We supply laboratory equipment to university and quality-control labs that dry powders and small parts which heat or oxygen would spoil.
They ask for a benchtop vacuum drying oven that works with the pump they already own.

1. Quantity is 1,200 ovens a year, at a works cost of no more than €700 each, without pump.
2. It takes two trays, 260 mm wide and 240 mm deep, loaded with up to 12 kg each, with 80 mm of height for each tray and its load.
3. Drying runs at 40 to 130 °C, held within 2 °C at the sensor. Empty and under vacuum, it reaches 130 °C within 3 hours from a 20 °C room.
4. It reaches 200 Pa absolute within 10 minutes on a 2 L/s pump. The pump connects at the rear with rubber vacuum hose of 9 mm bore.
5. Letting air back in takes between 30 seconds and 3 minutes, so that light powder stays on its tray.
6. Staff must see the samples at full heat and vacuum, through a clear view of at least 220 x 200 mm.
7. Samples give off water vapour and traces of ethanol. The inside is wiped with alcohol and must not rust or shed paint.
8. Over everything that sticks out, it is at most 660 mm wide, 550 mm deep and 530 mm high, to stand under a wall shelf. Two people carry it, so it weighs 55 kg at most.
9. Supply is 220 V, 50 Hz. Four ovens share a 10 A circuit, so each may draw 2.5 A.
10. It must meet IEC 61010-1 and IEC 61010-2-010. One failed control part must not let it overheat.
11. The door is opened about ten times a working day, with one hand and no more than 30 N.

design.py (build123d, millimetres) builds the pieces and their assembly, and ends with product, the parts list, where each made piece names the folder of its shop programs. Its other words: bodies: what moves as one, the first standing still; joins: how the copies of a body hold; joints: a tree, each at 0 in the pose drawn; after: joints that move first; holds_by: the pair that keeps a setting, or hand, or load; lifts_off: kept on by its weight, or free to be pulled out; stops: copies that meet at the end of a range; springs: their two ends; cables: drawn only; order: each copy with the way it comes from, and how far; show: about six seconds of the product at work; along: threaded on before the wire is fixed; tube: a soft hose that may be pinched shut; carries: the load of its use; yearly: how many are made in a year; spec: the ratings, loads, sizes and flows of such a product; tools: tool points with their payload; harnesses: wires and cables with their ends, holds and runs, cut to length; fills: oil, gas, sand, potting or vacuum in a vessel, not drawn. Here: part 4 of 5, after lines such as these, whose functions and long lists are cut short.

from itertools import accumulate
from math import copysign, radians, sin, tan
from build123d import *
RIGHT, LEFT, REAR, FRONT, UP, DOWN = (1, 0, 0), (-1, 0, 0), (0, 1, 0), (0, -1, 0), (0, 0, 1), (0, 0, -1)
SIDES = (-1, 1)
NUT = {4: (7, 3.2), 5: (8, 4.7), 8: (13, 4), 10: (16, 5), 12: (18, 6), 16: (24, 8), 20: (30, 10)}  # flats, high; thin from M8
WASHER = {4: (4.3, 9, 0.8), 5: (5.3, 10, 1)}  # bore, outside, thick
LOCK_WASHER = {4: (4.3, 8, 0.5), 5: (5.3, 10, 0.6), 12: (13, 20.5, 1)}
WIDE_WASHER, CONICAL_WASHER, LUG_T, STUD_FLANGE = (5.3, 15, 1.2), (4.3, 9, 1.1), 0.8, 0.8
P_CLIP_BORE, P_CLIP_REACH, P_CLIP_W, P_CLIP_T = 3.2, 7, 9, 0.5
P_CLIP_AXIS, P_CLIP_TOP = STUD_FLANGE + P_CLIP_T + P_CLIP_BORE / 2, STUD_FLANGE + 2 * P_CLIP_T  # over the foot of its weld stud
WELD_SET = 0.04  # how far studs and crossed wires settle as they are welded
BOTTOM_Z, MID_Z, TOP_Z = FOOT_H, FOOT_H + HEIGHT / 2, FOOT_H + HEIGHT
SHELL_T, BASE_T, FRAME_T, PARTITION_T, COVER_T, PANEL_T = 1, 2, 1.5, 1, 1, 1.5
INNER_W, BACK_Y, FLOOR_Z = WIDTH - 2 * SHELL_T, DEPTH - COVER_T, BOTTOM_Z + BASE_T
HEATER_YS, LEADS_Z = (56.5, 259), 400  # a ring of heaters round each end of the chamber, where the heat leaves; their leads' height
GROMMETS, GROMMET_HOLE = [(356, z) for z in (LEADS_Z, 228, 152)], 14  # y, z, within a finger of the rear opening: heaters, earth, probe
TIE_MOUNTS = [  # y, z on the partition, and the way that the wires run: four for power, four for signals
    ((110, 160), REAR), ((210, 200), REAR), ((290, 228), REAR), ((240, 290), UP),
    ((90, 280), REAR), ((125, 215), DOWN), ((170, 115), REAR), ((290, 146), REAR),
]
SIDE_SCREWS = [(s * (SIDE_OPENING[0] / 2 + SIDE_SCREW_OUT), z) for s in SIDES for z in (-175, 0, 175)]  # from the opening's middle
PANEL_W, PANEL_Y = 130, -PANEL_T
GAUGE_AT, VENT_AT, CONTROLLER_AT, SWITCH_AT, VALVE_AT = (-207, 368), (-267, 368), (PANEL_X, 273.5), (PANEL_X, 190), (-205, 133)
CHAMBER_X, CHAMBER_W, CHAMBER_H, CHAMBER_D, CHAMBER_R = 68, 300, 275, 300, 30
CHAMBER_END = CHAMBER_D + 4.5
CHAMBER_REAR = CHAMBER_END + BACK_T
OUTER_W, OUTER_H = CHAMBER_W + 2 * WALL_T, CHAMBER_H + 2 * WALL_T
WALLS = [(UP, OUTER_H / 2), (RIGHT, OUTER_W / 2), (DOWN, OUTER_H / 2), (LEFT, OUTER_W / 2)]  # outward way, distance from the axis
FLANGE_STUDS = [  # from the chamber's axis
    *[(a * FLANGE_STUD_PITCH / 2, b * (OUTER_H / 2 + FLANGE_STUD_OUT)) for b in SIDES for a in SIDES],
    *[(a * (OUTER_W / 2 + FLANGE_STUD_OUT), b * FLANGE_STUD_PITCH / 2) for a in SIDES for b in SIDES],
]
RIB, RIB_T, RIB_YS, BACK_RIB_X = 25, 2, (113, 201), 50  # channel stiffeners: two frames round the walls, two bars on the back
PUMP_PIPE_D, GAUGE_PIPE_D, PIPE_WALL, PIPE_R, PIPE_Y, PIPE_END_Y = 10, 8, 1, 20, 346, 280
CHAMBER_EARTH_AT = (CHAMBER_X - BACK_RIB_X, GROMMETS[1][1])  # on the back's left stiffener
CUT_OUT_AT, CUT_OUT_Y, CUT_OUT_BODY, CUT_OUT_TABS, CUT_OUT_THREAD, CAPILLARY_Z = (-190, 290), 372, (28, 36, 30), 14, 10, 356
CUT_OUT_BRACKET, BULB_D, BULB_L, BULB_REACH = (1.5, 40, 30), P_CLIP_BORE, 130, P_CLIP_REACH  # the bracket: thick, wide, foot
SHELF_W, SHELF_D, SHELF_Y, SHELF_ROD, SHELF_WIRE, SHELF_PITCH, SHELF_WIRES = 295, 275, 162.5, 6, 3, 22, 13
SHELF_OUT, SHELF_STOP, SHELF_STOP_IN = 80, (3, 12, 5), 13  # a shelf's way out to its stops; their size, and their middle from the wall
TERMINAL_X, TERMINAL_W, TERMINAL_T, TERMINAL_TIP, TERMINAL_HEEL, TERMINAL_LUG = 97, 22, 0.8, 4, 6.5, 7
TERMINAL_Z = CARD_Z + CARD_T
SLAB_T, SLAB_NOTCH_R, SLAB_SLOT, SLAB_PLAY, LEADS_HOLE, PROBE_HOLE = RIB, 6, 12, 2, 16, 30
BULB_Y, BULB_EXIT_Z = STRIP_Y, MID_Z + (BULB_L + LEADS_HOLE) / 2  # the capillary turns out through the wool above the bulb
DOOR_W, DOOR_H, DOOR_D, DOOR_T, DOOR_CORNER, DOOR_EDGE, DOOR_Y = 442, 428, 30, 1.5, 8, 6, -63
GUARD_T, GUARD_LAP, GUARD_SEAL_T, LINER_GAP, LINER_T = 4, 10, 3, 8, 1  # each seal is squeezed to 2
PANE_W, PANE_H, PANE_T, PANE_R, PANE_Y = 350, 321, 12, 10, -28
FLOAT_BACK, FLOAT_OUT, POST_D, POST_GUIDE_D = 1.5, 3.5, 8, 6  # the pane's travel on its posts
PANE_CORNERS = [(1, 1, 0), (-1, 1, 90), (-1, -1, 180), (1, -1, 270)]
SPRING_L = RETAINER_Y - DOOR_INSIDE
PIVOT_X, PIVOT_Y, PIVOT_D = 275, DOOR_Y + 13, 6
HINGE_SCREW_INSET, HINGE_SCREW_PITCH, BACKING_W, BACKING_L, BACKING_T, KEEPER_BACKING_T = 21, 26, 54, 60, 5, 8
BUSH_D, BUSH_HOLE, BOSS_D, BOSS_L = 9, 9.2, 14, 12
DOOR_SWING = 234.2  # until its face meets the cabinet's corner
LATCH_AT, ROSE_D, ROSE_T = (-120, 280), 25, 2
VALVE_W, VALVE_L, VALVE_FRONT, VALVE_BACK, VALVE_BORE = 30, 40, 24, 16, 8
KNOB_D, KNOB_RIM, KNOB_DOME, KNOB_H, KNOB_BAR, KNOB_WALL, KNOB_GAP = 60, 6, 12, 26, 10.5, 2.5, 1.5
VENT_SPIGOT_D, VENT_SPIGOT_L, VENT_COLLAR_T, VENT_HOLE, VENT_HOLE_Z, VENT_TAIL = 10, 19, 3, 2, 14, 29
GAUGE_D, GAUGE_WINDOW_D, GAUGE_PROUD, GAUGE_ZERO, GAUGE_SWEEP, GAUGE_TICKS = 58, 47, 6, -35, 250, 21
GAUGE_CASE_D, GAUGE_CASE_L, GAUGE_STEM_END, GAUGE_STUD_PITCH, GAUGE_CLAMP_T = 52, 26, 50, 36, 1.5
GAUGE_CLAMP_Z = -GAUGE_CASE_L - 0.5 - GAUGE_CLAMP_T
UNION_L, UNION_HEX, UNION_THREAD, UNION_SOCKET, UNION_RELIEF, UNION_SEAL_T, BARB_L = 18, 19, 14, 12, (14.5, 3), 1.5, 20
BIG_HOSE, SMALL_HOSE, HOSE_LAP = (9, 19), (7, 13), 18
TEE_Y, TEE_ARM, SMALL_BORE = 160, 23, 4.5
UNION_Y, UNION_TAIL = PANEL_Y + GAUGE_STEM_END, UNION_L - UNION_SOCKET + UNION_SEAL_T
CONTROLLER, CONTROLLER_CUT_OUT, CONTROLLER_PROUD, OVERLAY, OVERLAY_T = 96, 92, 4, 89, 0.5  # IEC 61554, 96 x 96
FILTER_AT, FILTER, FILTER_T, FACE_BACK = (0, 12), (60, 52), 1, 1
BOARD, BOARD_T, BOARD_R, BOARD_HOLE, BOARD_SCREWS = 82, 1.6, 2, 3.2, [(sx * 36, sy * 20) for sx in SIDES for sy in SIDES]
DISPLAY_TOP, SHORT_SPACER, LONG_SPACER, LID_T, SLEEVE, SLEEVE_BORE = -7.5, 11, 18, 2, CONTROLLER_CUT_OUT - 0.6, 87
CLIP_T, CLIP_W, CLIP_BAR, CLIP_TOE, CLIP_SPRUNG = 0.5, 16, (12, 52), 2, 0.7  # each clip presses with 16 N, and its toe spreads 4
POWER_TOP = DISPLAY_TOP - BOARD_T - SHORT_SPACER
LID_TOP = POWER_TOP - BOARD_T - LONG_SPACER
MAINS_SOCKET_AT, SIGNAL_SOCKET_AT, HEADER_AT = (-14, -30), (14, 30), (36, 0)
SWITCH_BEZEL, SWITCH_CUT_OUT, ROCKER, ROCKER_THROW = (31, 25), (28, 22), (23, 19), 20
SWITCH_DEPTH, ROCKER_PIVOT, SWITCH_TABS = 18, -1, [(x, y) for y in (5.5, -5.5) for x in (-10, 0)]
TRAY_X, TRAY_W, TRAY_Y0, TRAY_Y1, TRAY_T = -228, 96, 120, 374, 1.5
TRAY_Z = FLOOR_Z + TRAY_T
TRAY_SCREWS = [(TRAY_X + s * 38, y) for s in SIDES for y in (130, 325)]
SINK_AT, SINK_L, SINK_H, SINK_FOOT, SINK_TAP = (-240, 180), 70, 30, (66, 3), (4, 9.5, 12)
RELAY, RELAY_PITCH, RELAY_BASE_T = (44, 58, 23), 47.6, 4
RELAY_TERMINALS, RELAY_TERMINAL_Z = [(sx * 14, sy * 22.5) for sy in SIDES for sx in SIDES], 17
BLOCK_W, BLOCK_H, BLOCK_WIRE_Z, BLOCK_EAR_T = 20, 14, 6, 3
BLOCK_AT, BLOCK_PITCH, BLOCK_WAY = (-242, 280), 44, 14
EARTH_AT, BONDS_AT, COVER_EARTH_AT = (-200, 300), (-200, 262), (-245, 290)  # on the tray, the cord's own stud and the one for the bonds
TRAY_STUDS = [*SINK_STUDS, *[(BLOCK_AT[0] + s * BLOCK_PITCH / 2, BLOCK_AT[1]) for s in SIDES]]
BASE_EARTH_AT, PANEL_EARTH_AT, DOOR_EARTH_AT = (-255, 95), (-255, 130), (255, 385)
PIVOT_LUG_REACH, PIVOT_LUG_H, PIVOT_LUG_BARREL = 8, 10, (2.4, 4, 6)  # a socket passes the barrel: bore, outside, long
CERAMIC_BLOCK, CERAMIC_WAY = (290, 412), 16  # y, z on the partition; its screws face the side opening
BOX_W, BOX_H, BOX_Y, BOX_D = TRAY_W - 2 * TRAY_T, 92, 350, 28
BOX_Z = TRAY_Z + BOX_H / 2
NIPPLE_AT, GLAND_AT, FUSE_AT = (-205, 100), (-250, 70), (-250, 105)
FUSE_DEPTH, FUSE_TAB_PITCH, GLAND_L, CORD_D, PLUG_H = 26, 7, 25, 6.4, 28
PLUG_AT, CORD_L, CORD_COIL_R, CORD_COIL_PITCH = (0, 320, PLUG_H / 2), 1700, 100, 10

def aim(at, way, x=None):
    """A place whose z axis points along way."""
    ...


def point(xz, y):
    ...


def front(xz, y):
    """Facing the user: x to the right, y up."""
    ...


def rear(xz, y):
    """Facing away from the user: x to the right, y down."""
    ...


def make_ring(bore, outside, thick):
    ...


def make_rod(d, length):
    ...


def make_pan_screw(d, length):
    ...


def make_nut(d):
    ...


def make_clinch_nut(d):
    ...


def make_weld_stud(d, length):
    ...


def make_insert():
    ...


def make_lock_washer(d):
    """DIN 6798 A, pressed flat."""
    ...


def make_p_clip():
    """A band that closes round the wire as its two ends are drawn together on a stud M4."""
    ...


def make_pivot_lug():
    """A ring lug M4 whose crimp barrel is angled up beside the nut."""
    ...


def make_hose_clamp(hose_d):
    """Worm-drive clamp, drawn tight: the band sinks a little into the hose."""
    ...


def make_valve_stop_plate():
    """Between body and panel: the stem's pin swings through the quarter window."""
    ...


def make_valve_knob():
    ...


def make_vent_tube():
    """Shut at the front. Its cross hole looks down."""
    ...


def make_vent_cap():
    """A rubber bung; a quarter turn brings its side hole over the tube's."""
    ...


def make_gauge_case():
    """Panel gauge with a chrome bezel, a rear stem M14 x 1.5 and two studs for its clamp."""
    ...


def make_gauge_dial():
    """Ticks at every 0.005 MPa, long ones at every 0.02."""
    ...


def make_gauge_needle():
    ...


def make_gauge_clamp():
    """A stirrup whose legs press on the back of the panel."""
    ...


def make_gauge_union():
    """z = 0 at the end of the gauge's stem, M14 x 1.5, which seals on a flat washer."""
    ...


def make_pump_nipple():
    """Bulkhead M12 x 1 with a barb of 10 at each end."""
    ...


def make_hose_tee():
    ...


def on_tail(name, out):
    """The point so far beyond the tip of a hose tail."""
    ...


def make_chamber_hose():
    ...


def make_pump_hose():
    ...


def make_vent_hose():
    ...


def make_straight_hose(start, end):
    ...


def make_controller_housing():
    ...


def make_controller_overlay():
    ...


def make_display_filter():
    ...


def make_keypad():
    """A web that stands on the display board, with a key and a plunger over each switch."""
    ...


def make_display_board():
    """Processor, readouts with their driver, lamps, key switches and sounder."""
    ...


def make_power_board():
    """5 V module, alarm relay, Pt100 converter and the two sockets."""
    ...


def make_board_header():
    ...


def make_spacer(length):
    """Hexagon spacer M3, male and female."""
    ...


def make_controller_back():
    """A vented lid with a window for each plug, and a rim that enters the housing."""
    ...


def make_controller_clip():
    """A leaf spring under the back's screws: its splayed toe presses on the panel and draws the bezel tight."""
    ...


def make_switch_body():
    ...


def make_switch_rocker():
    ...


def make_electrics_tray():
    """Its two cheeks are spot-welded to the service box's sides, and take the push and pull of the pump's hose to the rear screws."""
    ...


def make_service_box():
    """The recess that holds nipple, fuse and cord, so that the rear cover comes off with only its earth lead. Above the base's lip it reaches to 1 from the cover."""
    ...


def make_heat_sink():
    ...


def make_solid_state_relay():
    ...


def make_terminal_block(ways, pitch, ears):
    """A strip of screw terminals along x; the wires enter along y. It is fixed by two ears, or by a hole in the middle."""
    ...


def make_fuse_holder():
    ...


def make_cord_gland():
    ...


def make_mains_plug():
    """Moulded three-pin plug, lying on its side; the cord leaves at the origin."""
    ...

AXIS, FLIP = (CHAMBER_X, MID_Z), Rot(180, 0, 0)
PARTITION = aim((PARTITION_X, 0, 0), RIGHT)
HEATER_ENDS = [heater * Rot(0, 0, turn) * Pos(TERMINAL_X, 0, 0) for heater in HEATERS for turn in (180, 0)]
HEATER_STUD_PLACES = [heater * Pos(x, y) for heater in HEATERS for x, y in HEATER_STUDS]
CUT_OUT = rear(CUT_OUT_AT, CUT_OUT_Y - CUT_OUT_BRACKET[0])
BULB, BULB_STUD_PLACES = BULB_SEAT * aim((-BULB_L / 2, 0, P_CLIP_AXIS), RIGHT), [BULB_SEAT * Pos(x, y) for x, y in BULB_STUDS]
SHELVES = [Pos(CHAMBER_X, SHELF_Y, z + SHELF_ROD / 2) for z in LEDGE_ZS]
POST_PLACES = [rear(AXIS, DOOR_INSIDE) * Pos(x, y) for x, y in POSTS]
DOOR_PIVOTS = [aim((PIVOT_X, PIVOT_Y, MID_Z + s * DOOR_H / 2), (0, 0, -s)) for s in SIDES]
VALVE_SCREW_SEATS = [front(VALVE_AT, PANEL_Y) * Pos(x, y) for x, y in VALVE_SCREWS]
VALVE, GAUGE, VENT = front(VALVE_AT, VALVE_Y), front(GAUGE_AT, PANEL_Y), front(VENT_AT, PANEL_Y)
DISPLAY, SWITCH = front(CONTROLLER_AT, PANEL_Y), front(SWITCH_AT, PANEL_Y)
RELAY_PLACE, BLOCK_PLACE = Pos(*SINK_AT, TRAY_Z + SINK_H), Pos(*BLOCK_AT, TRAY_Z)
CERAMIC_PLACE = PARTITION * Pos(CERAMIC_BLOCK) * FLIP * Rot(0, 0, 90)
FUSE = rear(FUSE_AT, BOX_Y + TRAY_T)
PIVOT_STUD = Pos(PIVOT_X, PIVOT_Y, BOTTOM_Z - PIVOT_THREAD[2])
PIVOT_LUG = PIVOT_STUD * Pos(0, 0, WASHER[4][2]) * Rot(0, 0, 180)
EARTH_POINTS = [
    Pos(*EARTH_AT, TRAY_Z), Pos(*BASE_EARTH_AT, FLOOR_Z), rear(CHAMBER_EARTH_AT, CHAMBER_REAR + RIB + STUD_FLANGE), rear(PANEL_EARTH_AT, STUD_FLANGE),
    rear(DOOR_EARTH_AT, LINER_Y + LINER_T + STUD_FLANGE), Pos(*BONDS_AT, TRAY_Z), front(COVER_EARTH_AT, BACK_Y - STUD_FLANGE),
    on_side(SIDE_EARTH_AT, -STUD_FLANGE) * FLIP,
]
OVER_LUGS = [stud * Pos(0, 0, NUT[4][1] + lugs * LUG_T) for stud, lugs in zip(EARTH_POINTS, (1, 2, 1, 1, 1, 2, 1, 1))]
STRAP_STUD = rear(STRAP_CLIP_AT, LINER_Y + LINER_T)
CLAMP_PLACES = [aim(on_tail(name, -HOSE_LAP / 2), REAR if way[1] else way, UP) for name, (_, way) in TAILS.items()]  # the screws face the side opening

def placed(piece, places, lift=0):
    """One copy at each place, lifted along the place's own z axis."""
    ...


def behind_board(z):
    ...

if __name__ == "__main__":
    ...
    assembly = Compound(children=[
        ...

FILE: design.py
        VALVE * Pos(0, 0, VALVE_FRONT) * make_valve_stop_plate(),  # Valve stop plate-1
        *placed(make_lock_washer(4), VALVE_SCREW_SEATS),  # Valve lock washer
        *placed(make_pan_screw(4, 12), VALVE_SCREW_SEATS, LOCK_WASHER[4][2]),  # Valve screw
        front(VALVE_AT, PANEL_Y - KNOB_GAP) * make_valve_knob(),  # Valve knob-1
        VENT * make_vent_tube(),  # Vent tube-1
        rear(VENT_AT, 0) * make_nut(10),  # Vent nut-1
        VENT * Pos(0, 0, VENT_COLLAR_T) * make_vent_cap(),  # Vent cap-1
        GAUGE * make_gauge_case(),  # Gauge case-1
        GAUGE * make_gauge_dial(),  # Gauge dial-1
        GAUGE * Rot(0, 0, GAUGE_ZERO) * make_gauge_needle(),  # Gauge needle-1
        GAUGE * Pos(0, 0, GAUGE_PROUD - 2.5) * make_rod(GAUGE_WINDOW_D + 2, 1.5),  # Gauge window-1
        GAUGE * make_gauge_clamp(),  # Gauge clamp-1
        *placed(make_nut(4), [GAUGE * Pos(0, s * GAUGE_STUD_PITCH / 2, GAUGE_CLAMP_Z) * FLIP for s in SIDES]),  # Gauge nut
        rear(GAUGE_AT, UNION_Y) * make_ring(5, 12.4, UNION_SEAL_T + 0.3),  # Gauge seal-1
        rear(GAUGE_AT, UNION_Y) * make_gauge_union(),  # Gauge union-1
        rear(NIPPLE_AT, BOX_Y + TRAY_T) * make_pump_nipple(),  # Pump nipple-1
        Pos(point(GAUGE_AT, TEE_Y)) * make_hose_tee(),  # Hose tee-1
        Pos(on_tail("upper elbow", 0)) * make_chamber_hose(),  # Chamber hose-1
        Pos(on_tail("lower elbow", 0)) * make_pump_hose(),  # Pump hose-1
        Pos(on_tail("vent", 0)) * make_vent_hose(),  # Vent hose-1
        aim(on_tail("union", -HOSE_LAP), REAR) * make_straight_hose("union", "tee front"),  # Gauge hose-1
        aim(on_tail("tee rear", -HOSE_LAP), REAR) * make_straight_hose("tee rear", "gauge pipe"),  # Port hose-1
        *placed(make_hose_clamp(BIG_HOSE[1]), CLAMP_PLACES[:4]),  # Large hose clamp
        *placed(make_hose_clamp(SMALL_HOSE[1]), CLAMP_PLACES[4:]),  # Small hose clamp

        DISPLAY * make_controller_housing(),  # Controller housing-1
        DISPLAY * Pos(0, 0, CONTROLLER_PROUD - OVERLAY_T) * make_controller_overlay(),  # Controller overlay-1
        DISPLAY * Pos(*FILTER_AT, CONTROLLER_PROUD - OVERLAY_T - FILTER_T) * make_display_filter(),  # Display filter-1
        DISPLAY * make_keypad(),  # Keypad-1
        *placed(make_insert(), behind_board(DISPLAY_TOP)),  # Housing insert
        DISPLAY * Pos(0, 0, DISPLAY_TOP - BOARD_T) * make_display_board(),  # Display board-1
        *placed(make_spacer(SHORT_SPACER), behind_board(DISPLAY_TOP - BOARD_T)),  # Short spacer
        DISPLAY * Pos(*HEADER_AT, DISPLAY_TOP - BOARD_T) * make_board_header(),  # Board header-1
        DISPLAY * Pos(0, 0, POWER_TOP) * FLIP * make_power_board(),  # Power board-1
        *placed(make_spacer(LONG_SPACER), behind_board(POWER_TOP - BOARD_T)),  # Long spacer
        DISPLAY * Pos(0, 0, LID_TOP - LID_T) * make_controller_back(),  # Controller back-1
        *placed(make_controller_clip(), [DISPLAY * Rot(0, 0, turn) for turn in (0, 180)]),  # Controller clip
        *placed(make_pan_screw(3, 8), behind_board(LID_TOP - LID_T - CLIP_T)),  # Controller screw
        SWITCH * make_switch_body(),  # Switch body-1
        SWITCH * Pos(0, 0, ROCKER_PIVOT) * Rot(0, ROCKER_THROW / 2, 0) * make_switch_rocker(),  # Switch rocker-1

        Pos(TRAY_X, TRAY_Y0, FLOOR_Z) * make_electrics_tray(),  # Electrics tray-1
        rear((TRAY_X, BOX_Z), BOX_Y) * make_service_box(),  # Service box-1
        *placed(make_clinch_nut(4), [Pos(x, y, TRAY_Z) for x, y in TRAY_SCREWS]),  # Tray nut
        *placed(make_pan_screw(4, 8), [Pos(x, y, BOTTOM_Z) * FLIP for x, y in TRAY_SCREWS]),  # Tray screw
        *placed(make_rod(4, 10), [Pos(x, y, FLOOR_Z) for x, y in TRAY_STUDS]),  # Tray stud
        *placed(make_nut(4), [Pos(x, y, TRAY_Z + BLOCK_EAR_T) for x, y in TRAY_STUDS]),  # Stud nut
        Pos(*SINK_AT, TRAY_Z) * make_heat_sink(),  # Heat sink-1
        RELAY_PLACE * make_solid_state_relay(),  # Solid-state relay-1
        *placed(make_pan_screw(4, 12), [RELAY_PLACE * Pos(0, s * RELAY_PITCH / 2, RELAY_BASE_T) for s in SIDES]),  # Relay screw
        BLOCK_PLACE * make_terminal_block(2, BLOCK_WAY, BLOCK_PITCH),  # Mains terminal block-1
        CERAMIC_PLACE * make_terminal_block(2, CERAMIC_WAY, 0),  # Ceramic terminal block-1
        CERAMIC_PLACE * Pos(0, 0, -PARTITION_T) * make_rod(4, 20),  # Block stud-1
        CERAMIC_PLACE * Pos(0, 0, BLOCK_H) * make_nut(4),  # Stud nut-5

        *placed(make_rod(4, 16), [Pos(*EARTH_AT, FLOOR_Z), Pos(*BASE_EARTH_AT, BOTTOM_Z), Pos(*BONDS_AT, FLOOR_Z)]),  # Earth stud
        *placed(make_weld_stud(4, 12), EARTH_POINTS[2:6:2], -STUD_FLANGE - WELD_SET),  # Stainless earth stud
        *placed(make_weld_stud(4, 12), [EARTH_POINTS[3], *EARTH_POINTS[-2:]], -STUD_FLANGE - WELD_SET),  # Steel earth stud
        *placed(make_nut(4), EARTH_POINTS),  # Earth nut
        *placed(make_lock_washer(4), OVER_LUGS),  # Earth washer
        *placed(make_nut(4), OVER_LUGS, LOCK_WASHER[4][2]),  # Earth nut
        PIVOT_STUD * make_ring(*WASHER[4]),  # Pivot washer-1
        PIVOT_LUG * make_pivot_lug(),  # Pivot lug-1
        PIVOT_LUG * Pos(0, 0, LUG_T) * make_lock_washer(4),  # Pivot lock washer-1
        PIVOT_LUG * Pos(0, 0, LUG_T + LOCK_WASHER[4][2]) * make_nut(4),  # Pivot nut-1
        STRAP_STUD * Pos(0, 0, -WELD_SET) * make_weld_stud(4, 8),  # Liner clip stud-1
        STRAP_STUD * Pos(0, 0, STUD_FLANGE) * make_p_clip(),  # Strap clip-1
        STRAP_STUD * Pos(0, 0, P_CLIP_TOP) * make_nut(4),  # Clip nut-1
        FUSE * make_fuse_holder(),  # Fuse holder-1
        *placed(make_nut(12), [front(NIPPLE_AT, BOX_Y), front(FUSE_AT, BOX_Y)]),  # Bulkhead nut
        rear(GLAND_AT, BOX_Y + TRAY_T) * make_cord_gland(),  # Cord gland-1
        front(GLAND_AT, BOX_Y) * make_nut(16),  # Gland nut-1
        aim(PLUG_AT, RIGHT) * make_mains_plug(),  # Mains plug-1
    ])


# ---------------------------------------------------------------- product


def xyz(place, x=0, y=0, z=0):
    return [round(v, 3) for v in (place * Pos(x, y, z)).position]


def each(name, last, first=1):
    return [f"{name}-{k}" for k in range(first, last + 1)]


def joined(copies, to, how):
    return [[to, copy, how] for copy in copies]


def made(material, finish, *names, **more):
    return {name: {"folder": name.lower().replace(" ", "_").replace("-", "_"), "material": material, "finish": finish, **more} for name in names}


def bought(what, *names, **more):
    return {name: {"bought": what, **more} for name in names}


def thread(male, d, pitch, z0, z1, at=(0, 0)):
    return {"male": male, "d": d, "pitch": pitch, "from": [*at, z0], "to": [*at, z1]}


def put(copies, way=None, travel=40, **more):
    return {"put": [copies] if isinstance(copies, str) else copies, **({"from": way, "travel": travel} if way else {}), **more}


def group(name, steps, way=None, travel=40, **more):
    return [{"group": name, "steps": steps}, put("@" + name, way, travel, **more)]


def heater_steps(k):
    """Rivet the terminals of heater k, wind and weld it on the bench, and clamp it on its wall."""
    way, pair = HEATER_WAYS[k - 1], (2 * k, 2 * k - 1)
    card = [put(f"Mica card-{k}"), put(each("Heater terminal", *pair), way), put(each("Terminal rivet", 4 * k, 4 * k - 3), way), put(f"Heater ribbon-{k}", in_place="wound")]
    return [
        put(f"Base mica-{k}", way), *group(f"heater {k}", card, way), put(f"Top mica-{k}", way), put(f"Clamp plate-{k}", way),
        put(each("Clamp plate washer", *pair), way), put(each("Clamp plate nut", *pair), way),
    ]


def hinge_screw_steps(first):
    return [put(f"Hinge {name}-{k}", path=[[0, -15, 0], [60, 0, 0]]) for k in (first, first + 1) for name in ("washer", "lock washer", "screw")]


def earth_steps(k, way, travel=40):
    """The two nuts of earth stud k, and the lock washer over the lugs between them."""
    return [put(copy, way, travel) for copy in (f"Earth nut-{k}", f"Earth washer-{k}", f"Earth nut-{k + len(EARTH_POINTS)}")]


def valve_port_steps(k, way):
    return [
        *group(f"seat {k}", [put(f"Valve seat-{k}"), put(f"Seat O-ring-{k}", way)], way),
        *group(f"valve end {k}", [put(f"Valve end-{k}"), put(f"End O-ring-{k}", tuple(-Vector(way)))], way),
        *group(f"elbow {k}", [put(f"Valve elbow-{k}"), put(f"Union nut-{k}", tuple(-Vector(way))), put(f"Olive-{k}", tuple(-Vector(way)))], way),
    ]


def tie(k):
    """A cable tie on mount k of the partition."""
    at, way = TIE_MOUNTS[k - 1]
    return {"tie": f"Tie mount-{k}", "at": xyz(PARTITION, *at, -9), "along": way}


def terminals(on, by, out, pins):
    at = [sum(c) / len(pins) for c in zip(*pins)]
    return {"on": on, "by": by, "at": at, "out": out, "pins": {str(k): pin for k, pin in enumerate(pins, 1)}}


def earth_lug(stud, k, out, under=0):
    place = EARTH_POINTS[k - 1]
    return {"on": stud, "by": "ring M4", "at": xyz(place, z=NUT[4][1] + under * LUG_T), "out": out, "row": tuple(place.z_axis.direction)}


def heater_tab(k):
    end = HEATER_ENDS[k - 1]
    return {"on": f"Heater terminal-{k}", "by": "weld", "at": xyz(end, TERMINAL_T - TERMINAL_HEEL, 0, TERMINAL_Z + TERMINAL_LUG - 2), "out": tuple(end.x_axis.direction)}


def controller_plug(socket, by):
    return {"board": "Power board-1", "ref": socket, "by": by, "out": REAR}


def block_side(place, pitch, side):
    return [xyz(place, s * pitch / 2, side * BLOCK_W / 2, BLOCK_WIRE_Z) for s in SIDES]


def ceramic_block(out):
    return terminals("Ceramic terminal block-1", "ferrule", out, block_side(CERAMIC_PLACE, CERAMIC_WAY, -out[1]))


def on_wool(y, out, z=LEADS_Z):
    """So far outside the left insulation's face."""
    return [CHAMBER_X - OUTER_W / 2 - 2 * SLAB_T - out, y, z]


def sleeved(*via):
    return {"via": list(via), "cover": "white sleeve"}


LAST_HEATER_NUT = f"Clamp plate nut-{len(HEATER_STUD_PLACES)}"
RELAY_PINS = [xyz(RELAY_PLACE, x, y, RELAY_TERMINAL_Z) for x, y in RELAY_TERMINALS]
CORD_COIL = [xyz(Pos(PLUG_AT[:2]) * Rot(0, 0, -turn), 0, CORD_COIL_R - CORD_COIL_PITCH * turn / 360, CORD_D) for turn in range(0, 901, 30)]
HOLES = [xyz(PARTITION, y, z) for y, z in GROMMETS]
LIVE, NEUTRAL, EARTH, HOT_WIRE = "0.75 mm2 brown", "0.75 mm2 blue", "0.75 mm2 green-yellow silicone", "0.75 mm2 white PTFE nickel-plated"
WHITE, BLUE, BRIGHT = "#f1f0ef paint", "#5b8dc4 paint", "stainless steel"
STAINLESS, GALVANISED, FREE_CUTTING = "stainless steel 304", "galvanised steel DX51D", "free-cutting steel 11SMnPb30"
GAUGE_UNIT, SWITCH_UNIT = "Bourdon vacuum gauge 50, 0 to -0.1 MPa, rear M14x1.5", "lit rocker switch, two-pole, 250 V 16 A, cut-out 28 x 22"
CORNER_WAYS, HEATER_WAYS = [(sx, 0, -sy) for sx, sy, _ in PANE_CORNERS], [way for way, _ in WALLS] * len(HEATER_YS)
OUTER_WOOL = [f"{side} insulation" for side in ("Roof", "Right", "Floor", "Left")]
LONG_RIBS, SHORT_RIBS = each("Long frame stiffener", 4), each("Short frame stiffener", 4)
HOSE_CLAMPS = [*each("Large hose clamp", 4), *each("Small hose clamp", 6)]
HOSE_ENDS = [
    ("Chamber", "Valve elbow-1"), ("Pump", "Valve elbow-2"), ("Chamber", "Pump pipe-1"), ("Pump", "Pump nipple-1"), ("Gauge", "Hose tee-1"),
    ("Port", "Hose tee-1"), ("Vent", "Hose tee-1"), ("Gauge", "Gauge union-1"), ("Vent", "Vent tube-1"), ("Port", "Gauge pipe-1"),
]
OPENED = {"handle": 90, "door": 110}
SHELF_TRAVEL = [SHELF_Y + SHELF_D / 2 - CHAMBER_END, SHELF_OUT]  # from the back wall to the stops

product = {
    "name": "Benchtop vacuum drying oven, 25 L",
    "yearly": 1200,
    "pieces": {
        **made("steel DC01", WHITE, "Base", "Shell", "Front frame", "Partition", "Rear cover", "Side cover", "Control panel", "Chamber rail", "Cut-out bracket"),
        **made("steel DC01", BLUE, "Door pan"),
        **made("mild steel S235", WHITE, "Hinge backing", threads=[thread(False, 5, 0.8, 0, BACKING_T, (s * HINGE_SCREW_PITCH / 2, 0)) for s in SIDES]),
        **made("mild steel S235", WHITE, "Keeper backing", threads=[thread(False, 8, 1.25, 0, KEEPER_BACKING_T)]),
        **made("mild steel S235", BLUE, "Hinge boss"),
        **made(STAINLESS, BRIGHT, "Chamber wall", "Chamber rim", "Chamber back", "Chamber flange", "Shelf ledge", "Shelf stop", "Pump pipe", "Gauge pipe", "Bench bracket"),
        **made(STAINLESS, BRIGHT, "Stiffener", "Long frame stiffener", "Short frame stiffener"),
        **made(STAINLESS, BRIGHT, "Door liner", "Pane retainer", "Pane post", "Lower hinge plate", "Upper hinge plate", "Hinge pin", "Heater terminal"),
        **made(STAINLESS, BRIGHT, "Valve ball", "Valve stop plate", "Pane spring"),
        **made(STAINLESS, "polished stainless steel", "Shelf frame", "Shelf bar", "Shelf wire"),  # hard-drawn
        **made("stainless steel 303", BRIGHT, "Valve stem", "Latch spindle"),
        **made(GALVANISED, "zinc steel", "Chamber bracket", "Pipe stay", "Gauge clamp", "Electrics tray", "Service box"),
        **made("stainless spring steel 301", BRIGHT, "Controller clip", flexible=True),
        **made("steel C45", "zinc steel", "Latch cam"),
        **made(FREE_CUTTING, "zinc steel", "Keeper"),
        **made("brass C360", "brass", "Hinge bush", "Gauge union", "Valve body", "Valve end"),
        **made("brass C360", "nickel", "Latch bush", "Vent tube", "Pump nipple"),
        **made("copper", "copper", "Valve elbow"),
        **made("aluminium 6063-T6", "aluminium", "Heat sink"),
        **made("aluminium 5052-H32", "aluminium", "Clamp plate"),
        **made("PTFE", "white plastic", "Valve seat"),
        **made("mica sheet", "#b9ad94 plastic", "Base mica", "Mica card", "Top mica", "Thermal break"),
        **made("ceramic fibre board", "#e9e4d6 plastic", "Long insulation strip", "Short insulation strip", *OUTER_WOOL,
               "Rear inner insulation", "Rear outer insulation", "Heater insulation", "Bulb insulation"),
        **made("silicone", "#8e9392 rubber", "Door gasket", "Corner pad"),  # 60 Shore A, post-cured
        **made("silicone", "#55585c rubber", "Keypad"),
        **made("foam", "#9aa3a6 rubber", "Window seal"),  # self-adhesive silicone sponge
        **made("rubber EPDM", "#b0a6a4 rubber", "Foot"),
        **made("rubber EPDM", "#263036 rubber", "Vent cap"),
        **made("bakelite", "black plastic", "Handle"),
        **made("ABS", "black plastic", "Valve knob"),
        **made("ABS V0", "#94949a plastic", "Controller housing", "Controller back"),
        **made("PET", "#b9bac2 plastic", "Controller overlay"),
        **made("acrylic", "#24141f plastic", "Display filter"),
        **made("FR4", "green plastic", "Display board", "Power board"),
        **bought("toughened glass 350 x 321 x 12", "Inner pane", material="glass", finish="clear", grams=3370),
        **bought("toughened glass 284 x 268 x 4", "Outer pane", material="glass", finish="clear", grams=750),
        **bought("nichrome ribbon 1 x 0.2, 2.8 m, 27.5 V 50 W", "Heater ribbon", material="nichrome", finish="steel", grams=4.7, flexible=True),
        **bought("tubular rivet 3 x 3.5, nickel plated", "Terminal rivet", material="steel", finish="nickel", set=True),
        **bought("stainless lacing wire 1", "Lacing wire", material=STAINLESS, finish=BRIGHT),
        **bought("Pt100 probe 5 x 115, three-wire, bulkhead M12x1 with O-ring groove", "Temperature probe", material=STAINLESS, finish=BRIGHT, grams=48, threads=[thread(True, 12, 1, 0, 16)]),
        **bought("ORING 15x2", "Probe seal", material="rubber FKM"),
        **bought("FKM sealing washer 5 x 12.4 x 1.8", "Gauge seal", material="rubber FKM", finish="black rubber"),
        **bought("capillary thermal cut-out 50 to 300 C, set to 200 C, 250 V 16 A, manual reset", "Thermal cut-out", material="ceramic steatite", finish="white plastic",
                 grams=55, threads=[thread(True, CUT_OUT_THREAD, 1, 0, 9)]),
        **bought("feeler 3.2 x 130 of the capillary thermal cut-out", "Cut-out bulb", material=STAINLESS, finish=BRIGHT, grams=4),
        **bought(GAUGE_UNIT, "Gauge case", material=STAINLESS, finish="chrome", grams=115, threads=[
            thread(True, 14, 1.5, -GAUGE_CASE_L - 10, -GAUGE_STEM_END),
            *[thread(True, 4, 0.7, -GAUGE_CASE_L, -GAUGE_CASE_L - 10, (0, s * GAUGE_STUD_PITCH / 2)) for s in SIDES]]),
        **bought(GAUGE_UNIT, "Gauge dial", material="aluminium", finish="#e2e9ee paint", grams=4),
        **bought(GAUGE_UNIT, "Gauge needle", material="aluminium", finish="black paint", grams=0.2),
        **bought(GAUGE_UNIT, "Gauge window", material="acrylic", finish="clear", grams=3),
        **bought(SWITCH_UNIT, "Switch body", material="PA6", finish="white plastic", grams=11),
        **bought(SWITCH_UNIT, "Switch rocker", material="PC", finish="#087a52 plastic", grams=3),
        **bought("solid-state relay 240 V 10 A, input 3 to 32 V", "Solid-state relay", material="PBT-GF30", finish="black plastic", grams=105),
        **bought("terminal block 2-way, 300 V 15 A", "Mains terminal block", material="PA6", finish="#d8d4c8 plastic", grams=20),
        **bought("ceramic terminal block 2-way, 300 V 15 A", "Ceramic terminal block", material="ceramic steatite", finish="white plastic", grams=22),
        **bought("panel fuse holder with fuse 5 x 20, 250 V 3.15 A", "Fuse holder", material="bakelite", finish="black plastic", grams=8, threads=[thread(True, 12, 1, 0, -10)]),
        **bought("GLAND M16", "Cord gland"),
        **bought("rubber vacuum hose 9 x 19, chamber length", "Chamber hose", material="rubber NR", finish="#a5432d rubber", tube=BIG_HOSE[1]),
        **bought("rubber vacuum hose 9 x 19, pump length", "Pump hose", material="rubber NR", finish="#a5432d rubber", tube=BIG_HOSE[1]),
        **{f"{use} hose": {"bought": f"silicone vacuum hose 7 x 13, {use.lower()} length", "material": "silicone", "finish": "#ddd8cf rubber", "tube": SMALL_HOSE[1]}
           for use in ("Vent", "Gauge", "Port")},
        **bought("compression olive for tube 10", "Olive", material="brass", finish="brass"),
        **bought("compression nut M16x1.5 for tube 10", "Union nut", material="brass", finish="brass", threads=[thread(False, 16, 1.5, -7, 1)]),
        **bought("brass hose tee 8", "Hose tee", material="brass", finish="brass"),
        **bought("worm-drive hose clamp 13 to 20", "Large hose clamp", material=STAINLESS, finish=BRIGHT),
        **bought("worm-drive hose clamp 8 to 14", "Small hose clamp", material=STAINLESS, finish=BRIGHT),
        **bought("pin header and socket 1 x 8, pitch 2.54, 11 high", "Board header", material="PBT-GF30", finish="black plastic", grams=1),
        **{f"{size} spacer": {"bought": f"hexagon spacer M3 x {length}, male-female", "material": "brass", "finish": "brass",
                              "threads": [thread(True, 3, 0.5, 0, -6), thread(False, 3, 0.5, length, length - 7)]}
           for size, length in (("Short", SHORT_SPACER), ("Long", LONG_SPACER))},
        **bought("silicone grommet 10 x 14 x 1", "Grommet", material="silicone", finish="black rubber"),
        **bought("push-in cable tie mount, hole 5", "Tie mount", material="PA6", finish="white plastic"),
        **bought("weld nut DIN 929 M6", "Panel nut", material="steel", finish=WHITE, threads=[thread(False, 6, 1, -0.7, 5)]),
        **bought("weld nut DIN 929 M5", "Foot nut", material="steel", finish=WHITE, threads=[thread(False, 5, 0.8, -0.7, 4)]),
        **bought("weld standoff M4 x 8", "Liner standoff", material="steel", finish=BLUE, threads=[thread(False, 4, 0.7, LINER_GAP, 0)]),
        **bought("weld stud ISO 13918 M4 x 12, A2", "Heater stud", "Stainless earth stud", material=STAINLESS, finish=BRIGHT, threads=[thread(True, 4, 0.7, STUD_FLANGE, 12)]),
        **bought("weld stud ISO 13918 M4 x 12, steel", "Steel earth stud", material="steel", finish="copper", threads=[thread(True, 4, 0.7, STUD_FLANGE, 12)]),
        **bought("crimp ring lug M4, 0.5 to 1 mm2, angled 90 deg, with insulation grip", "Pivot lug", material="copper", finish="tin"),
        **bought("weld stud ISO 13918 M4 x 8, A2", "Liner clip stud", "Bulb stud", material=STAINLESS, finish=BRIGHT, threads=[thread(True, 4, 0.7, STUD_FLANGE, 8)]),
        **bought("P-clip 3.2 x 9 for M4, A2", "Strap clip", "Bulb clip", material=STAINLESS, finish=BRIGHT),
        **bought("serrated lock washer DIN 6798 A 4.3", "Earth washer", "Valve lock washer", material="spring steel", finish="zinc steel"),
        **bought("serrated lock washer DIN 6798 A 4.3, A2", "Post lock washer", "Bulb lock washer", "Pivot lock washer", material="stainless spring steel 301", finish=BRIGHT),
        **bought("serrated lock washer DIN 6798 A 5.3, A2", "Flange lock washer", "Hinge lock washer", "Cam lock washer", material="stainless spring steel 301", finish=BRIGHT),
        **bought("moulded mains plug, three-pin, 250 V 10 A", "Mains plug", material="PVC", finish="black plastic", grams=35),
        **bought("weld stud ISO 13918 M5 x 16, A2", "Flange stud", material=STAINLESS, finish=BRIGHT, threads=[thread(True, 5, 0.8, STUD_FLANGE, 16)]),
        **bought("insulation weld pin 3 x 56, A2", "Insulation pin", material=STAINLESS, finish=BRIGHT),
        **bought("push-on washer 3 x 30", "Insulation washer", material="spring steel", finish="zinc steel"),
        **bought("wide washer ISO 7093 M5", "Cam washer", material="steel", finish="zinc steel"),
        **bought("ISO7045 M3x8", "Controller screw"),
        **bought("ISO7045 M4x6", "Liner screw"),
        **bought("ISO7045 M4x8", "Cover screw", "Side cover screw", "Stay screw", "Tray screw"),
        **bought("ISO7045 M4x12", "Valve screw", "Relay screw"),
        **bought("ISO7045 M5x8", "Cam screw", material=STAINLESS, finish=BRIGHT),
        **bought("ISO7045 M5x10", "Bracket screw"),
        **bought("ISO4017 M5x12", "Hinge screw", material=STAINLESS, finish=BRIGHT),
        **bought("ISO7045 M5x16", "Foot screw"),
        **bought("ISO7045 M6x12", "Panel screw", material=STAINLESS, finish=BRIGHT),
        **bought("ISO4032 M5", "Flange nut", material=STAINLESS, finish=BRIGHT),
        **bought("ISO4032 M4", "Clamp plate nut", "Bulb nut", "Pivot nut", material=STAINLESS, finish=BRIGHT),
        **bought("ISO4032 M4", "Gauge nut", "Stud nut", "Earth nut", "Clip nut"),
        **bought("DIN1587 M4", "Post nut", material=STAINLESS, finish=BRIGHT),
        **bought("ISO4035 M8", "Keeper nut"),
        **bought("ISO4035 M10x1", "Vent nut", "Cut-out nut"),  # the thin nuts of fine pitch are ISO 8675
        **bought("ISO4035 M12x1", "Probe nut", material=STAINLESS, finish=BRIGHT),
        **bought("ISO4035 M12x1", "Bulkhead nut"),
        **bought("ISO4035 M16x1.5", "Gland nut"),
        **bought("ISO4035 M20x1.5", "Latch nut"),
        **bought("ISO7089 M4", "Post washer", "Pivot washer", material=STAINLESS, finish=BRIGHT),
        **bought("ISO7089 M5", "Flange washer", material=STAINLESS, finish=BRIGHT),
        **bought("conical spring washer DIN 6796 4, A2", "Clamp plate washer", material="stainless spring steel 301", finish=BRIGHT),
        **bought("ISO7089 M5", "Foot washer", "Hinge washer"),
        **bought("serrated lock washer DIN 6798 A 13, A2", "Probe washer", material="stainless spring steel 301", finish=BRIGHT),  # its teeth also vent the thread
        **bought("wave spring washer 10.5 x 18 x 0.3, free 0.9, 70 N fitted", "Wave washer", material="stainless spring steel 301", finish=BRIGHT, flexible=True),
        **bought("spring pin ISO 8752 3 x 12", "Stop pin", material="spring steel", finish="blackened steel"),
        **bought("spring pin ISO 8752 3 x 16", "Latch pin", material="spring steel", finish="blackened steel"),
        **bought("shim ring DIN 988 6 x 12 x 1, A2", "Thrust washer", material=STAINLESS, finish=BRIGHT),
        **bought("CLINCH M4", "Cover nut", "Side cover nut", "Stay nut", "Tray nut"),
        **bought("CLINCH M5", "Bracket nut"),
        **bought("STUD M4x10", "Tray stud"),
        **bought("STUD M4x16", "Earth stud"),
        **bought("STUD M4x20", "Block stud"),
        **bought("INSERT M3x4", "Housing insert"),
        **bought("ORING 16.5x1.5", "End O-ring", material="rubber FKM"),
        **bought("ORING 13x1.5", "Seat O-ring", material="rubber FKM"),
        **bought("ORING 5.5x1.5", "Stem O-ring", material="rubber FKM"),
    },
    "bodies": {
        "cabinet": ["Base-1"],
        "door": ["Door pan-1", "Door liner-1", "Outer pane-1", "Latch bush-1", "Latch nut-1", "Wave washer-1", *each("Window seal", 2),
                 *each("Liner standoff", 8), *each("Liner screw", 8), *each("Pane post", 4), *each("Pane spring", 4), *each("Post washer", 4),
                 *each("Post lock washer", 4), *each("Post nut", 4), *each("Hinge boss", 2), *each("Hinge bush", 2),
                 "Stainless earth stud-2", "Earth nut-5", "Earth washer-5", "Earth nut-13", "Liner clip stud-1", "Strap clip-1", "Clip nut-1"],
        "pane": ["Inner pane-1", *each("Corner pad", 4), *each("Pane retainer", 4)],
        "handle": ["Handle-1", "Latch spindle-1", "Latch pin-1", "Latch cam-1", "Cam washer-1", "Cam lock washer-1", "Cam screw-1"],
        "lower shelf": ["Shelf frame-1", "Shelf bar-1", *each("Shelf wire", SHELF_WIRES)],
        "upper shelf": ["Shelf frame-2", "Shelf bar-2", *each("Shelf wire", 2 * SHELF_WIRES, SHELF_WIRES + 1)],
        "valve": ["Valve stem-1", "Valve ball-1", "Stem O-ring-1", "Stop pin-1", "Valve knob-1"],
        "vent": ["Vent cap-1"],
        "rocker": ["Switch rocker-1"],
        "needle": ["Gauge needle-1"],
    },
    "joins": [
        # cabinet: spot and plug welds along the lips, projection-welded nuts
        *joined(["Shell-1", "Front frame-1", "Partition-1", *each("Chamber rail", 2), *each("Foot nut", 4)], "Base-1", "weld"),
        *joined(["Shell-1", "Partition-1", "Keeper backing-1", *each("Hinge backing", 2), *each("Panel nut", 4)], "Front frame-1", "weld"),
        *joined(["Shell-1", "Cut-out bracket-1"], "Partition-1", "weld"),
        ["Steel earth stud-2", "Rear cover-1", "weld"],
        ["Steel earth stud-3", "Side cover-1", "weld"],
        *joined([*each("Cover nut", 3), "Earth stud-2"], "Base-1", "press"),
        *joined([*each("Cover nut", 10, 4), *each("Side cover nut", len(SIDE_SCREWS))], "Shell-1", "press"),
        *joined(["Block stud-1", *each("Stay nut", 2)], "Partition-1", "press"),
        *[[f"Chamber rail-{(k + 1) // 2}", f"Bracket nut-{k}", "press"] for k in range(1, 5)],
        *joined(each("Tie mount", len(TIE_MOUNTS)), "Partition-1", "snap"),
        # chamber: tight TIG seams from inside, stitches outside, the frames' mitres dressed flush, stud welds
        *joined(["Chamber rim-1", "Chamber back-1", "Chamber flange-1", *LONG_RIBS, *SHORT_RIBS, *each("Shelf ledge", 4), *each("Heater stud", len(HEATER_STUD_PLACES))], "Chamber wall-1", "weld"),
        *[[long, short, "weld"] for frame in (0, 1) for long in LONG_RIBS[frame::2] for short in SHORT_RIBS[frame::2]],
        *joined(["Pump pipe-1", "Gauge pipe-1", *each("Stiffener", 2), *each("Insulation pin", 3)], "Chamber back-1", "weld"),
        *joined(each("Flange stud", len(FLANGE_STUDS)), "Chamber flange-1", "weld"),
        *joined(each("Bulb stud", 2), "Chamber wall-1", "weld"),
        *[[f"Shelf stop-{k}", f"Shelf ledge-{k}", "weld"] for k in range(1, 5)],
        ["Stainless earth stud-1", "Stiffener-1", "weld"],
        ["Door gasket-1", "Chamber rim-1", "snap"],
        *[[clip, "Cut-out bulb-1", "clamp"] for clip in each("Bulb clip", 2)],
        *[[f"Heater terminal-{k}", f"Heater ribbon-{(k + 1) // 2}", "weld"] for k in range(1, len(HEATER_ENDS) + 1)],
        *[[f"Terminal rivet-{k}", f"Heater terminal-{(k + 1) // 2}", "stake"] for k in range(1, 2 * len(HEATER_ENDS) + 1)],
        *[[wire, f"{wool}-1", "tie"] for wire in each("Lacing wire", 2) for wool in OUTER_WOOL],
        *[[f"Insulation washer-{k}", f"Insulation pin-{k}", "press"] for k in range(1, 4)],
        # shelves: resistance welds at every crossing
        *[[f"Shelf bar-{k}", f"Shelf frame-{k}", "weld"] for k in (1, 2)],
        *[[f"Shelf wire-{n + 1}", f"{bar}-{n // SHELF_WIRES + 1}", "weld"] for n in range(2 * SHELF_WIRES) for bar in ("Shelf frame", "Shelf bar")],
        # door: stud welds, TIG at the bosses and round the pins' heads
        *joined([*each("Liner standoff", 8), *each("Pane post", 4), *each("Hinge boss", 2)], "Door pan-1", "weld"),
        *[[f"Hinge bush-{k}", f"Hinge boss-{k}", "press"] for k in (1, 2)],
        *joined(["Stainless earth stud-2", "Liner clip stud-1"], "Door liner-1", "weld"),
        ["Window seal-1", "Door pan-1", "glue"],
        ["Window seal-2", "Door liner-1", "glue"],
        ["Hinge pin-1", "Lower hinge plate-1", "weld"],
        ["Hinge pin-2", "Upper hinge plate-1", "weld"],
        ["Handle-1", "Latch spindle-1", "overmould"],
        ["Latch pin-1", "Latch spindle-1", "press"],
        # panel and lines
        *joined(["Stop pin-1", "Valve knob-1"], "Valve stem-1", "press"),
        *[[f"Olive-{k}", f"Valve elbow-{k}", "crimp"] for k in (1, 2)],  # closed on the tube by its nut
        *[[copy, f"{use} hose-1", "clamp"] for clamp, (use, tail) in zip(HOSE_CLAMPS, HOSE_ENDS) for copy in (clamp, tail)],
        ["Steel earth stud-1", "Control panel-1", "weld"],
        ["Switch body-1", "Control panel-1", "snap"],
        *joined(["Controller overlay-1", "Display filter-1"], "Controller housing-1", "glue"),
        ["Controller overlay-1", "Display filter-1", "glue"],
        *joined(each("Housing insert", 4), "Controller housing-1", "press"),
        *joined(["Display board-1", "Power board-1"], "Board header-1", "solder"),  # pins on one board and a socket on the other, which pull apart
        # electrics tray: three spot welds in the box's floor, and three in each cheek
        ["Service box-1", "Electrics tray-1", "weld"],
        *joined([*each("Tray nut", 4), *each("Tray stud", 4), "Earth stud-1", "Earth stud-3"], "Electrics tray-1", "press"),
    ],
    "joints": [
        {"name": "door", "type": "hinge", "on": "cabinet", "moves": "door", "at": xyz(DOOR_PIVOTS[0], z=BOSS_L / 2), "axis": UP, "range": [0, DOOR_SWING],
         "after": {"handle": 90}, "holds_by": ["Latch cam-1", "Keeper-1"]},
        {"name": "handle", "type": "hinge", "on": "door", "moves": "handle", "at": point(LATCH_AT, DOOR_Y), "axis": FRONT, "range": [0, 90],
         "holds_by": ["Wave washer-1", "Handle-1"]},
        {"name": "pane", "type": "slide", "on": "door", "moves": "pane", "at": point(AXIS, PANE_Y), "axis": REAR, "range": [-FLOAT_BACK, FLOAT_OUT], "after": OPENED},
        # Each shelf slides on its own ledges as far as their stops; to come out, it is emptied and lifted over them
        {"name": "lower shelf", "type": "slide", "on": "cabinet", "moves": "lower shelf", "at": xyz(SHELVES[0]), "axis": FRONT,
         "range": SHELF_TRAVEL, "after": OPENED, "lifts_off": True},
        {"name": "upper shelf", "type": "slide", "on": "cabinet", "moves": "upper shelf", "at": xyz(SHELVES[1]), "axis": FRONT,
         "range": SHELF_TRAVEL, "after": OPENED, "lifts_off": True},
        {"name": "vacuum valve", "type": "hinge", "on": "cabinet", "moves": "valve", "at": xyz(VALVE), "axis": FRONT, "range": [0, 90],
         "holds_by": ["Valve seat-1", "Valve ball-1"]},
        {"name": "vent", "type": "hinge", "on": "cabinet", "moves": "vent", "at": xyz(VENT, z=VENT_HOLE_Z), "axis": FRONT, "holds_by": ["Vent cap-1", "Vent tube-1"]},
        {"name": "power switch", "type": "hinge", "on": "cabinet", "moves": "rocker", "at": xyz(SWITCH, z=ROCKER_PIVOT), "axis": DOWN, "range": [0, ROCKER_THROW],
         "holds_by": ["Switch body-1", "Switch rocker-1"]},
        {"name": "needle", "type": "hinge", "on": "cabinet", "moves": "needle", "at": xyz(GAUGE), "axis": FRONT, "range": [0, GAUGE_SWEEP], "holds_by": "load"},
    ],
    "stops": [
        {"joint": "door", "at": 0, "between": ["Inner pane-1", "Door gasket-1"]},
        {"joint": "door", "at": DOOR_SWING, "between": ["Door pan-1", "Shell-1"]},
        *[{"joint": "handle", "at": at, "between": ["Latch pin-1", "Latch bush-1"]} for at in (0, 90)],
        {"joint": "pane", "at": -FLOAT_BACK, "between": ["Pane retainer-1", "Pane post-1"]},
        {"joint": "pane", "at": FLOAT_OUT, "between": ["Pane retainer-1", "Post washer-1"]},
        *[{"joint": joint, "at": SHELF_TRAVEL[0], "between": [f"Shelf frame-{k}", "Chamber back-1"]} for k, joint in enumerate(("lower shelf", "upper shelf"), 1)],
        *[{"joint": joint, "at": SHELF_TRAVEL[1], "between": [f"Shelf bar-{k}", f"Shelf stop-{2 * k}"]} for k, joint in enumerate(("lower shelf", "upper shelf"), 1)],
        *[{"joint": "vacuum valve", "at": at, "between": ["Stop pin-1", "Valve stop plate-1"]} for at in (0, 90)],
    ],
    "springs": [{"copy": f"Pane spring-{k}", "from": ["door", xyz(post)], "to": ["pane", xyz(post, z=SPRING_L)]} for k, post in enumerate(POST_PLACES, 1)],
    "tools": [{"on": f"Shelf bar-{k}", "at": xyz(shelf, z=SHELF_ROD / 2 + SHELF_WIRE), "payload_kg": 15} for k, shelf in enumerate(SHELVES, 1)],
    "carries": [{"on": each("Shelf wire", k * SHELF_WIRES, (k - 1) * SHELF_WIRES + 1), "newtons": 150} for k in (1, 2)],
    "fills": [{"in": "Chamber wall-1", "of": "vacuum", "litres": 25}],
    # One supply: 220 V 50 Hz, 1.9 A, from the plug.
    #   Live: cord, terminal block, fuse 3.15 A, rocker, controller (5 V module; alarm relay), solid-state relay, thermal cut-out,
    #   then the two rings of four heaters in series (400 W) on the ceramic block. Neutral: controller, rocker, terminal block, cord.
    #   Controller, 5 V 0.3 A: the power board reads the three-wire Pt100 and pulses the solid-state relay's input with 10 mA,
    #   as the processor on the display board bids it through the header.
    #   Earth: the cord alone on one tray stud; from the other to the studs of base, panel, chamber and both covers.
    #   The door's wire starts on the lower hinge pin, whose bare plate is bonded by two locked screws in the frame's masked threads.
    #   A ring lug that takes two earth wires is of size 1.5 to 2.5 mm2. The probe's screen is earthed through its sheath.
    #   The heaters' wires are spot-welded to their terminals; the white sleeves are glass silk
    "cables": [{"d": 1.2, "finish": BRIGHT, "through": [  # the cut-out's capillary, which comes in with the chamber through the pipes' open notch
        ["cabinet", xyz(BULB, z=BULB_L), UP], ["cabinet", on_wool(BULB_Y, -SLAB_T, BULB_EXIT_Z), LEFT], ["cabinet", on_wool(BULB_Y, 0, BULB_EXIT_Z), LEFT],
        ["cabinet", on_wool(CHAMBER_END, 15, CAPILLARY_Z), REAR], ["cabinet", on_wool(PIPE_Y + 8, 15, CAPILLARY_Z), REAR],
        ["cabinet", xyz(PARTITION, CUT_OUT_Y - 2, CAPILLARY_Z), LEFT], ["cabinet", xyz(CUT_OUT, 0, -CUT_OUT_BODY[1] / 2, -5), DOWN]]}],
    "harnesses": [
        *[{"name": f"Heater link {k}", "after": LAST_HEATER_NUT,
           "ends": {"a": heater_tab(2 * k), "b": heater_tab(2 * k + 1)}, "runs": [sleeved("a", 110, "b")],
           "wires": [[f"H{k}", "a.1", "b.1", HOT_WIRE, 1.8]]} for k in (1, 2, 3, 5, 6, 7)],
        {"name": "Heater leads", "after": LAST_HEATER_NUT,  # tied along the wool on the bench, so that they reach the rear when the chamber is home
         "ends": {"front roof": heater_tab(1), "front side": heater_tab(8), "rear roof": heater_tab(9), "rear side": heater_tab(16),
                  "block": {**ceramic_block(REAR), "after": "@chamber"}},
         "holds": {**{f"fork{k}": {"at": on_wool(y, -SLAB_T - 3), "along": LEFT} for k, y in enumerate(HEATER_YS, 1)},
                   **{f"lace{k}": {"by": "tape", "on": "Left insulation-1", "at": on_wool(y, 2.5), "along": REAR, "after": "Lacing wire-2"} for k, y in enumerate((130, 220), 1)},
                   "both": {"at": on_wool(CHAMBER_END, 12), "along": REAR}},
         "runs": [sleeved("front roof", 90, "fork1"), sleeved("front side", 65, "fork1"), sleeved("rear roof", 90, "fork2"), sleeved("rear side", 65, "fork2"),
                  sleeved("fork1", 110, on_wool(HEATER_YS[0], 0), "lace1", 95, "lace2", 90, "both"), sleeved("fork2", 80, on_wool(HEATER_YS[1], 0), "both"),
                  sleeved("both", 125, HOLES[0], "block")],
         "wires": [["N_SW", "block.1", "front roof.1", HOT_WIRE, 1.8], ["H4", "front side.1", "rear roof.1", HOT_WIRE, 1.8], ["HEAT", "block.2", "rear side.1", HOT_WIRE, 1.8]]},
        {"name": "Cord", "after": "Mains plug-1",
         "ends": {"plug": {"on": "Mains plug-1", "by": "mould", "at": PLUG_AT, "out": LEFT},
                  "strip": {"by": "strip", "at": point(GLAND_AT, BOX_Y - 18), "along": FRONT},
                  "block": terminals("Mains terminal block-1", "ferrule", REAR, block_side(BLOCK_PLACE, BLOCK_WAY, 1)),
                  "earth": earth_lug("Earth stud-1", 1, REAR)},
         "holds": {"gland": {"by": "Cord gland-1", "at": point(GLAND_AT, BOX_Y + 10), "along": FRONT}},
         "runs": [["strip", 28, "gland", CORD_L, *CORD_COIL, "plug"], {"via": ["strip", 52, "block"], "cover": "sleeve"}, ["strip", 85, "earth"]],
         "cables": [{"kind": "3x0.75 mains cable", "d": CORD_D, "from": "plug", "to": "strip",
                     "cores": [["L", "1", "1", "brown", 1.9], ["N", "2", "2", "blue", 1.9], ["PE", "3", "3", "green-yellow", 0]]}],
         "wires": [["L", "strip.1", "block.1", LIVE, 1.9], ["N", "strip.2", "block.2", NEUTRAL, 1.9], ["PE", "strip.3", "earth.1", "0.75 mm2 green-yellow"]]},
        {"name": "Power", "after": "Mains plug-1",
         "ends": {"block": terminals("Mains terminal block-1", "ferrule", FRONT, block_side(BLOCK_PLACE, BLOCK_WAY, -1)),
                  "fuse": terminals("Fuse holder-1", "spade 4.8", FRONT, [xyz(FUSE, s * FUSE_TAB_PITCH / 2, 0, -FUSE_DEPTH - 7) for s in SIDES]),
                  "switch": terminals("Switch body-1", "spade 6.3", REAR, [xyz(SWITCH, x, y, -SWITCH_DEPTH - 9) for x, y in SWITCH_TABS]),
                  "controller": controller_plug("J1", "pluggable 5.08 4"),
                  "relay": {**terminals("Solid-state relay-1", "fork M4", REAR, RELAY_PINS[2:]), "row": UP},
                  "cut-out": terminals("Thermal cut-out-1", "spade 6.3", FRONT, [xyz(CUT_OUT, 0, s * CUT_OUT_TABS / 2, -CUT_OUT_BODY[2] - 9) for s in SIDES]),
                  "heaters": ceramic_block(FRONT),
                  "tray": earth_lug("Earth stud-3", 6, FRONT), "base": earth_lug("Earth stud-2", 2, FRONT),
                  "chamber": earth_lug("Stainless earth stud-1", 3, LEFT), "panel": earth_lug("Steel earth stud-1", 4, UP)},
         "holds": {**{f"t{k}": tie(k) for k in range(1, 5)}, "front": {"at": [-240, 80, 160], "along": RIGHT}, "low": {"at": [-235, 250, 135], "along": DOWN}},
         "runs": [["front", 100, "t1", 140, "t2"], ["t2", 130, "low"], ["low", 138, "t3", 255, HOLES[1], on_wool(CHAMBER_REAR + RIB + 12, -60, CHAMBER_EARTH_AT[1]), "chamber"],
                  ["t2", 115, "t4"], ["t4", 95, "cut-out"], ["t4", 145, "heaters"],
                  ["switch", 75, "front"], ["controller", 125, "front"], ["panel", 120, "front"], ["base", 145, "front"],
                  ["low", 110, "block"], ["low", 75, "fuse"], ["low", 75, "relay"], ["low", 125, "tray"]],
         "wires": [["L", "block.1", "fuse.1", LIVE, 1.9], ["L_FUSED", "fuse.2", "switch.1", LIVE, 1.9], ["N", "block.2", "switch.3", NEUTRAL, 1.9],
                   ["L_SW", "switch.2", "controller.1", LIVE, 1.9], ["N_SW", "switch.4", "controller.3", NEUTRAL, 1.9],
                   ["L_ALARM", "controller.2", "relay.1", LIVE, 1.8], ["L_PULSED", "relay.2", "cut-out.1", LIVE, 1.8],
                   ["HEAT", "cut-out.2", "heaters.2", LIVE, 1.8], ["N_SW", "controller.4", "heaters.1", NEUTRAL, 1.8],
                   ["PE", "tray.1", "base.1", EARTH], ["PE", "tray.1", "chamber.1", EARTH], ["PE", "base.1", "panel.1", EARTH]]},
        {"name": "Door bond", "after": "Pivot nut-1",  # drawn straight before its clip is tightened
         "ends": {"pin": {"on": "Hinge pin-1", "drawn": "Pivot lug-1", "by": "ring M4", "at": xyz(PIVOT_LUG, PIVOT_LUG_REACH, 0, PIVOT_LUG_H), "out": UP},
                  "door": earth_lug("Stainless earth stud-2", 5, DOWN)},
         "holds": {"clip": {"by": "Strap clip-1", "at": xyz(STRAP_STUD, P_CLIP_REACH, 0, P_CLIP_AXIS), "along": UP}},
         "runs": [sleeved("pin", 275, (PIVOT_X, PIVOT_Y, MID_Z), "clip"), ["clip", 36, "door"]],
         "wires": [["PE", "pin.1", "door.1", EARTH]]},
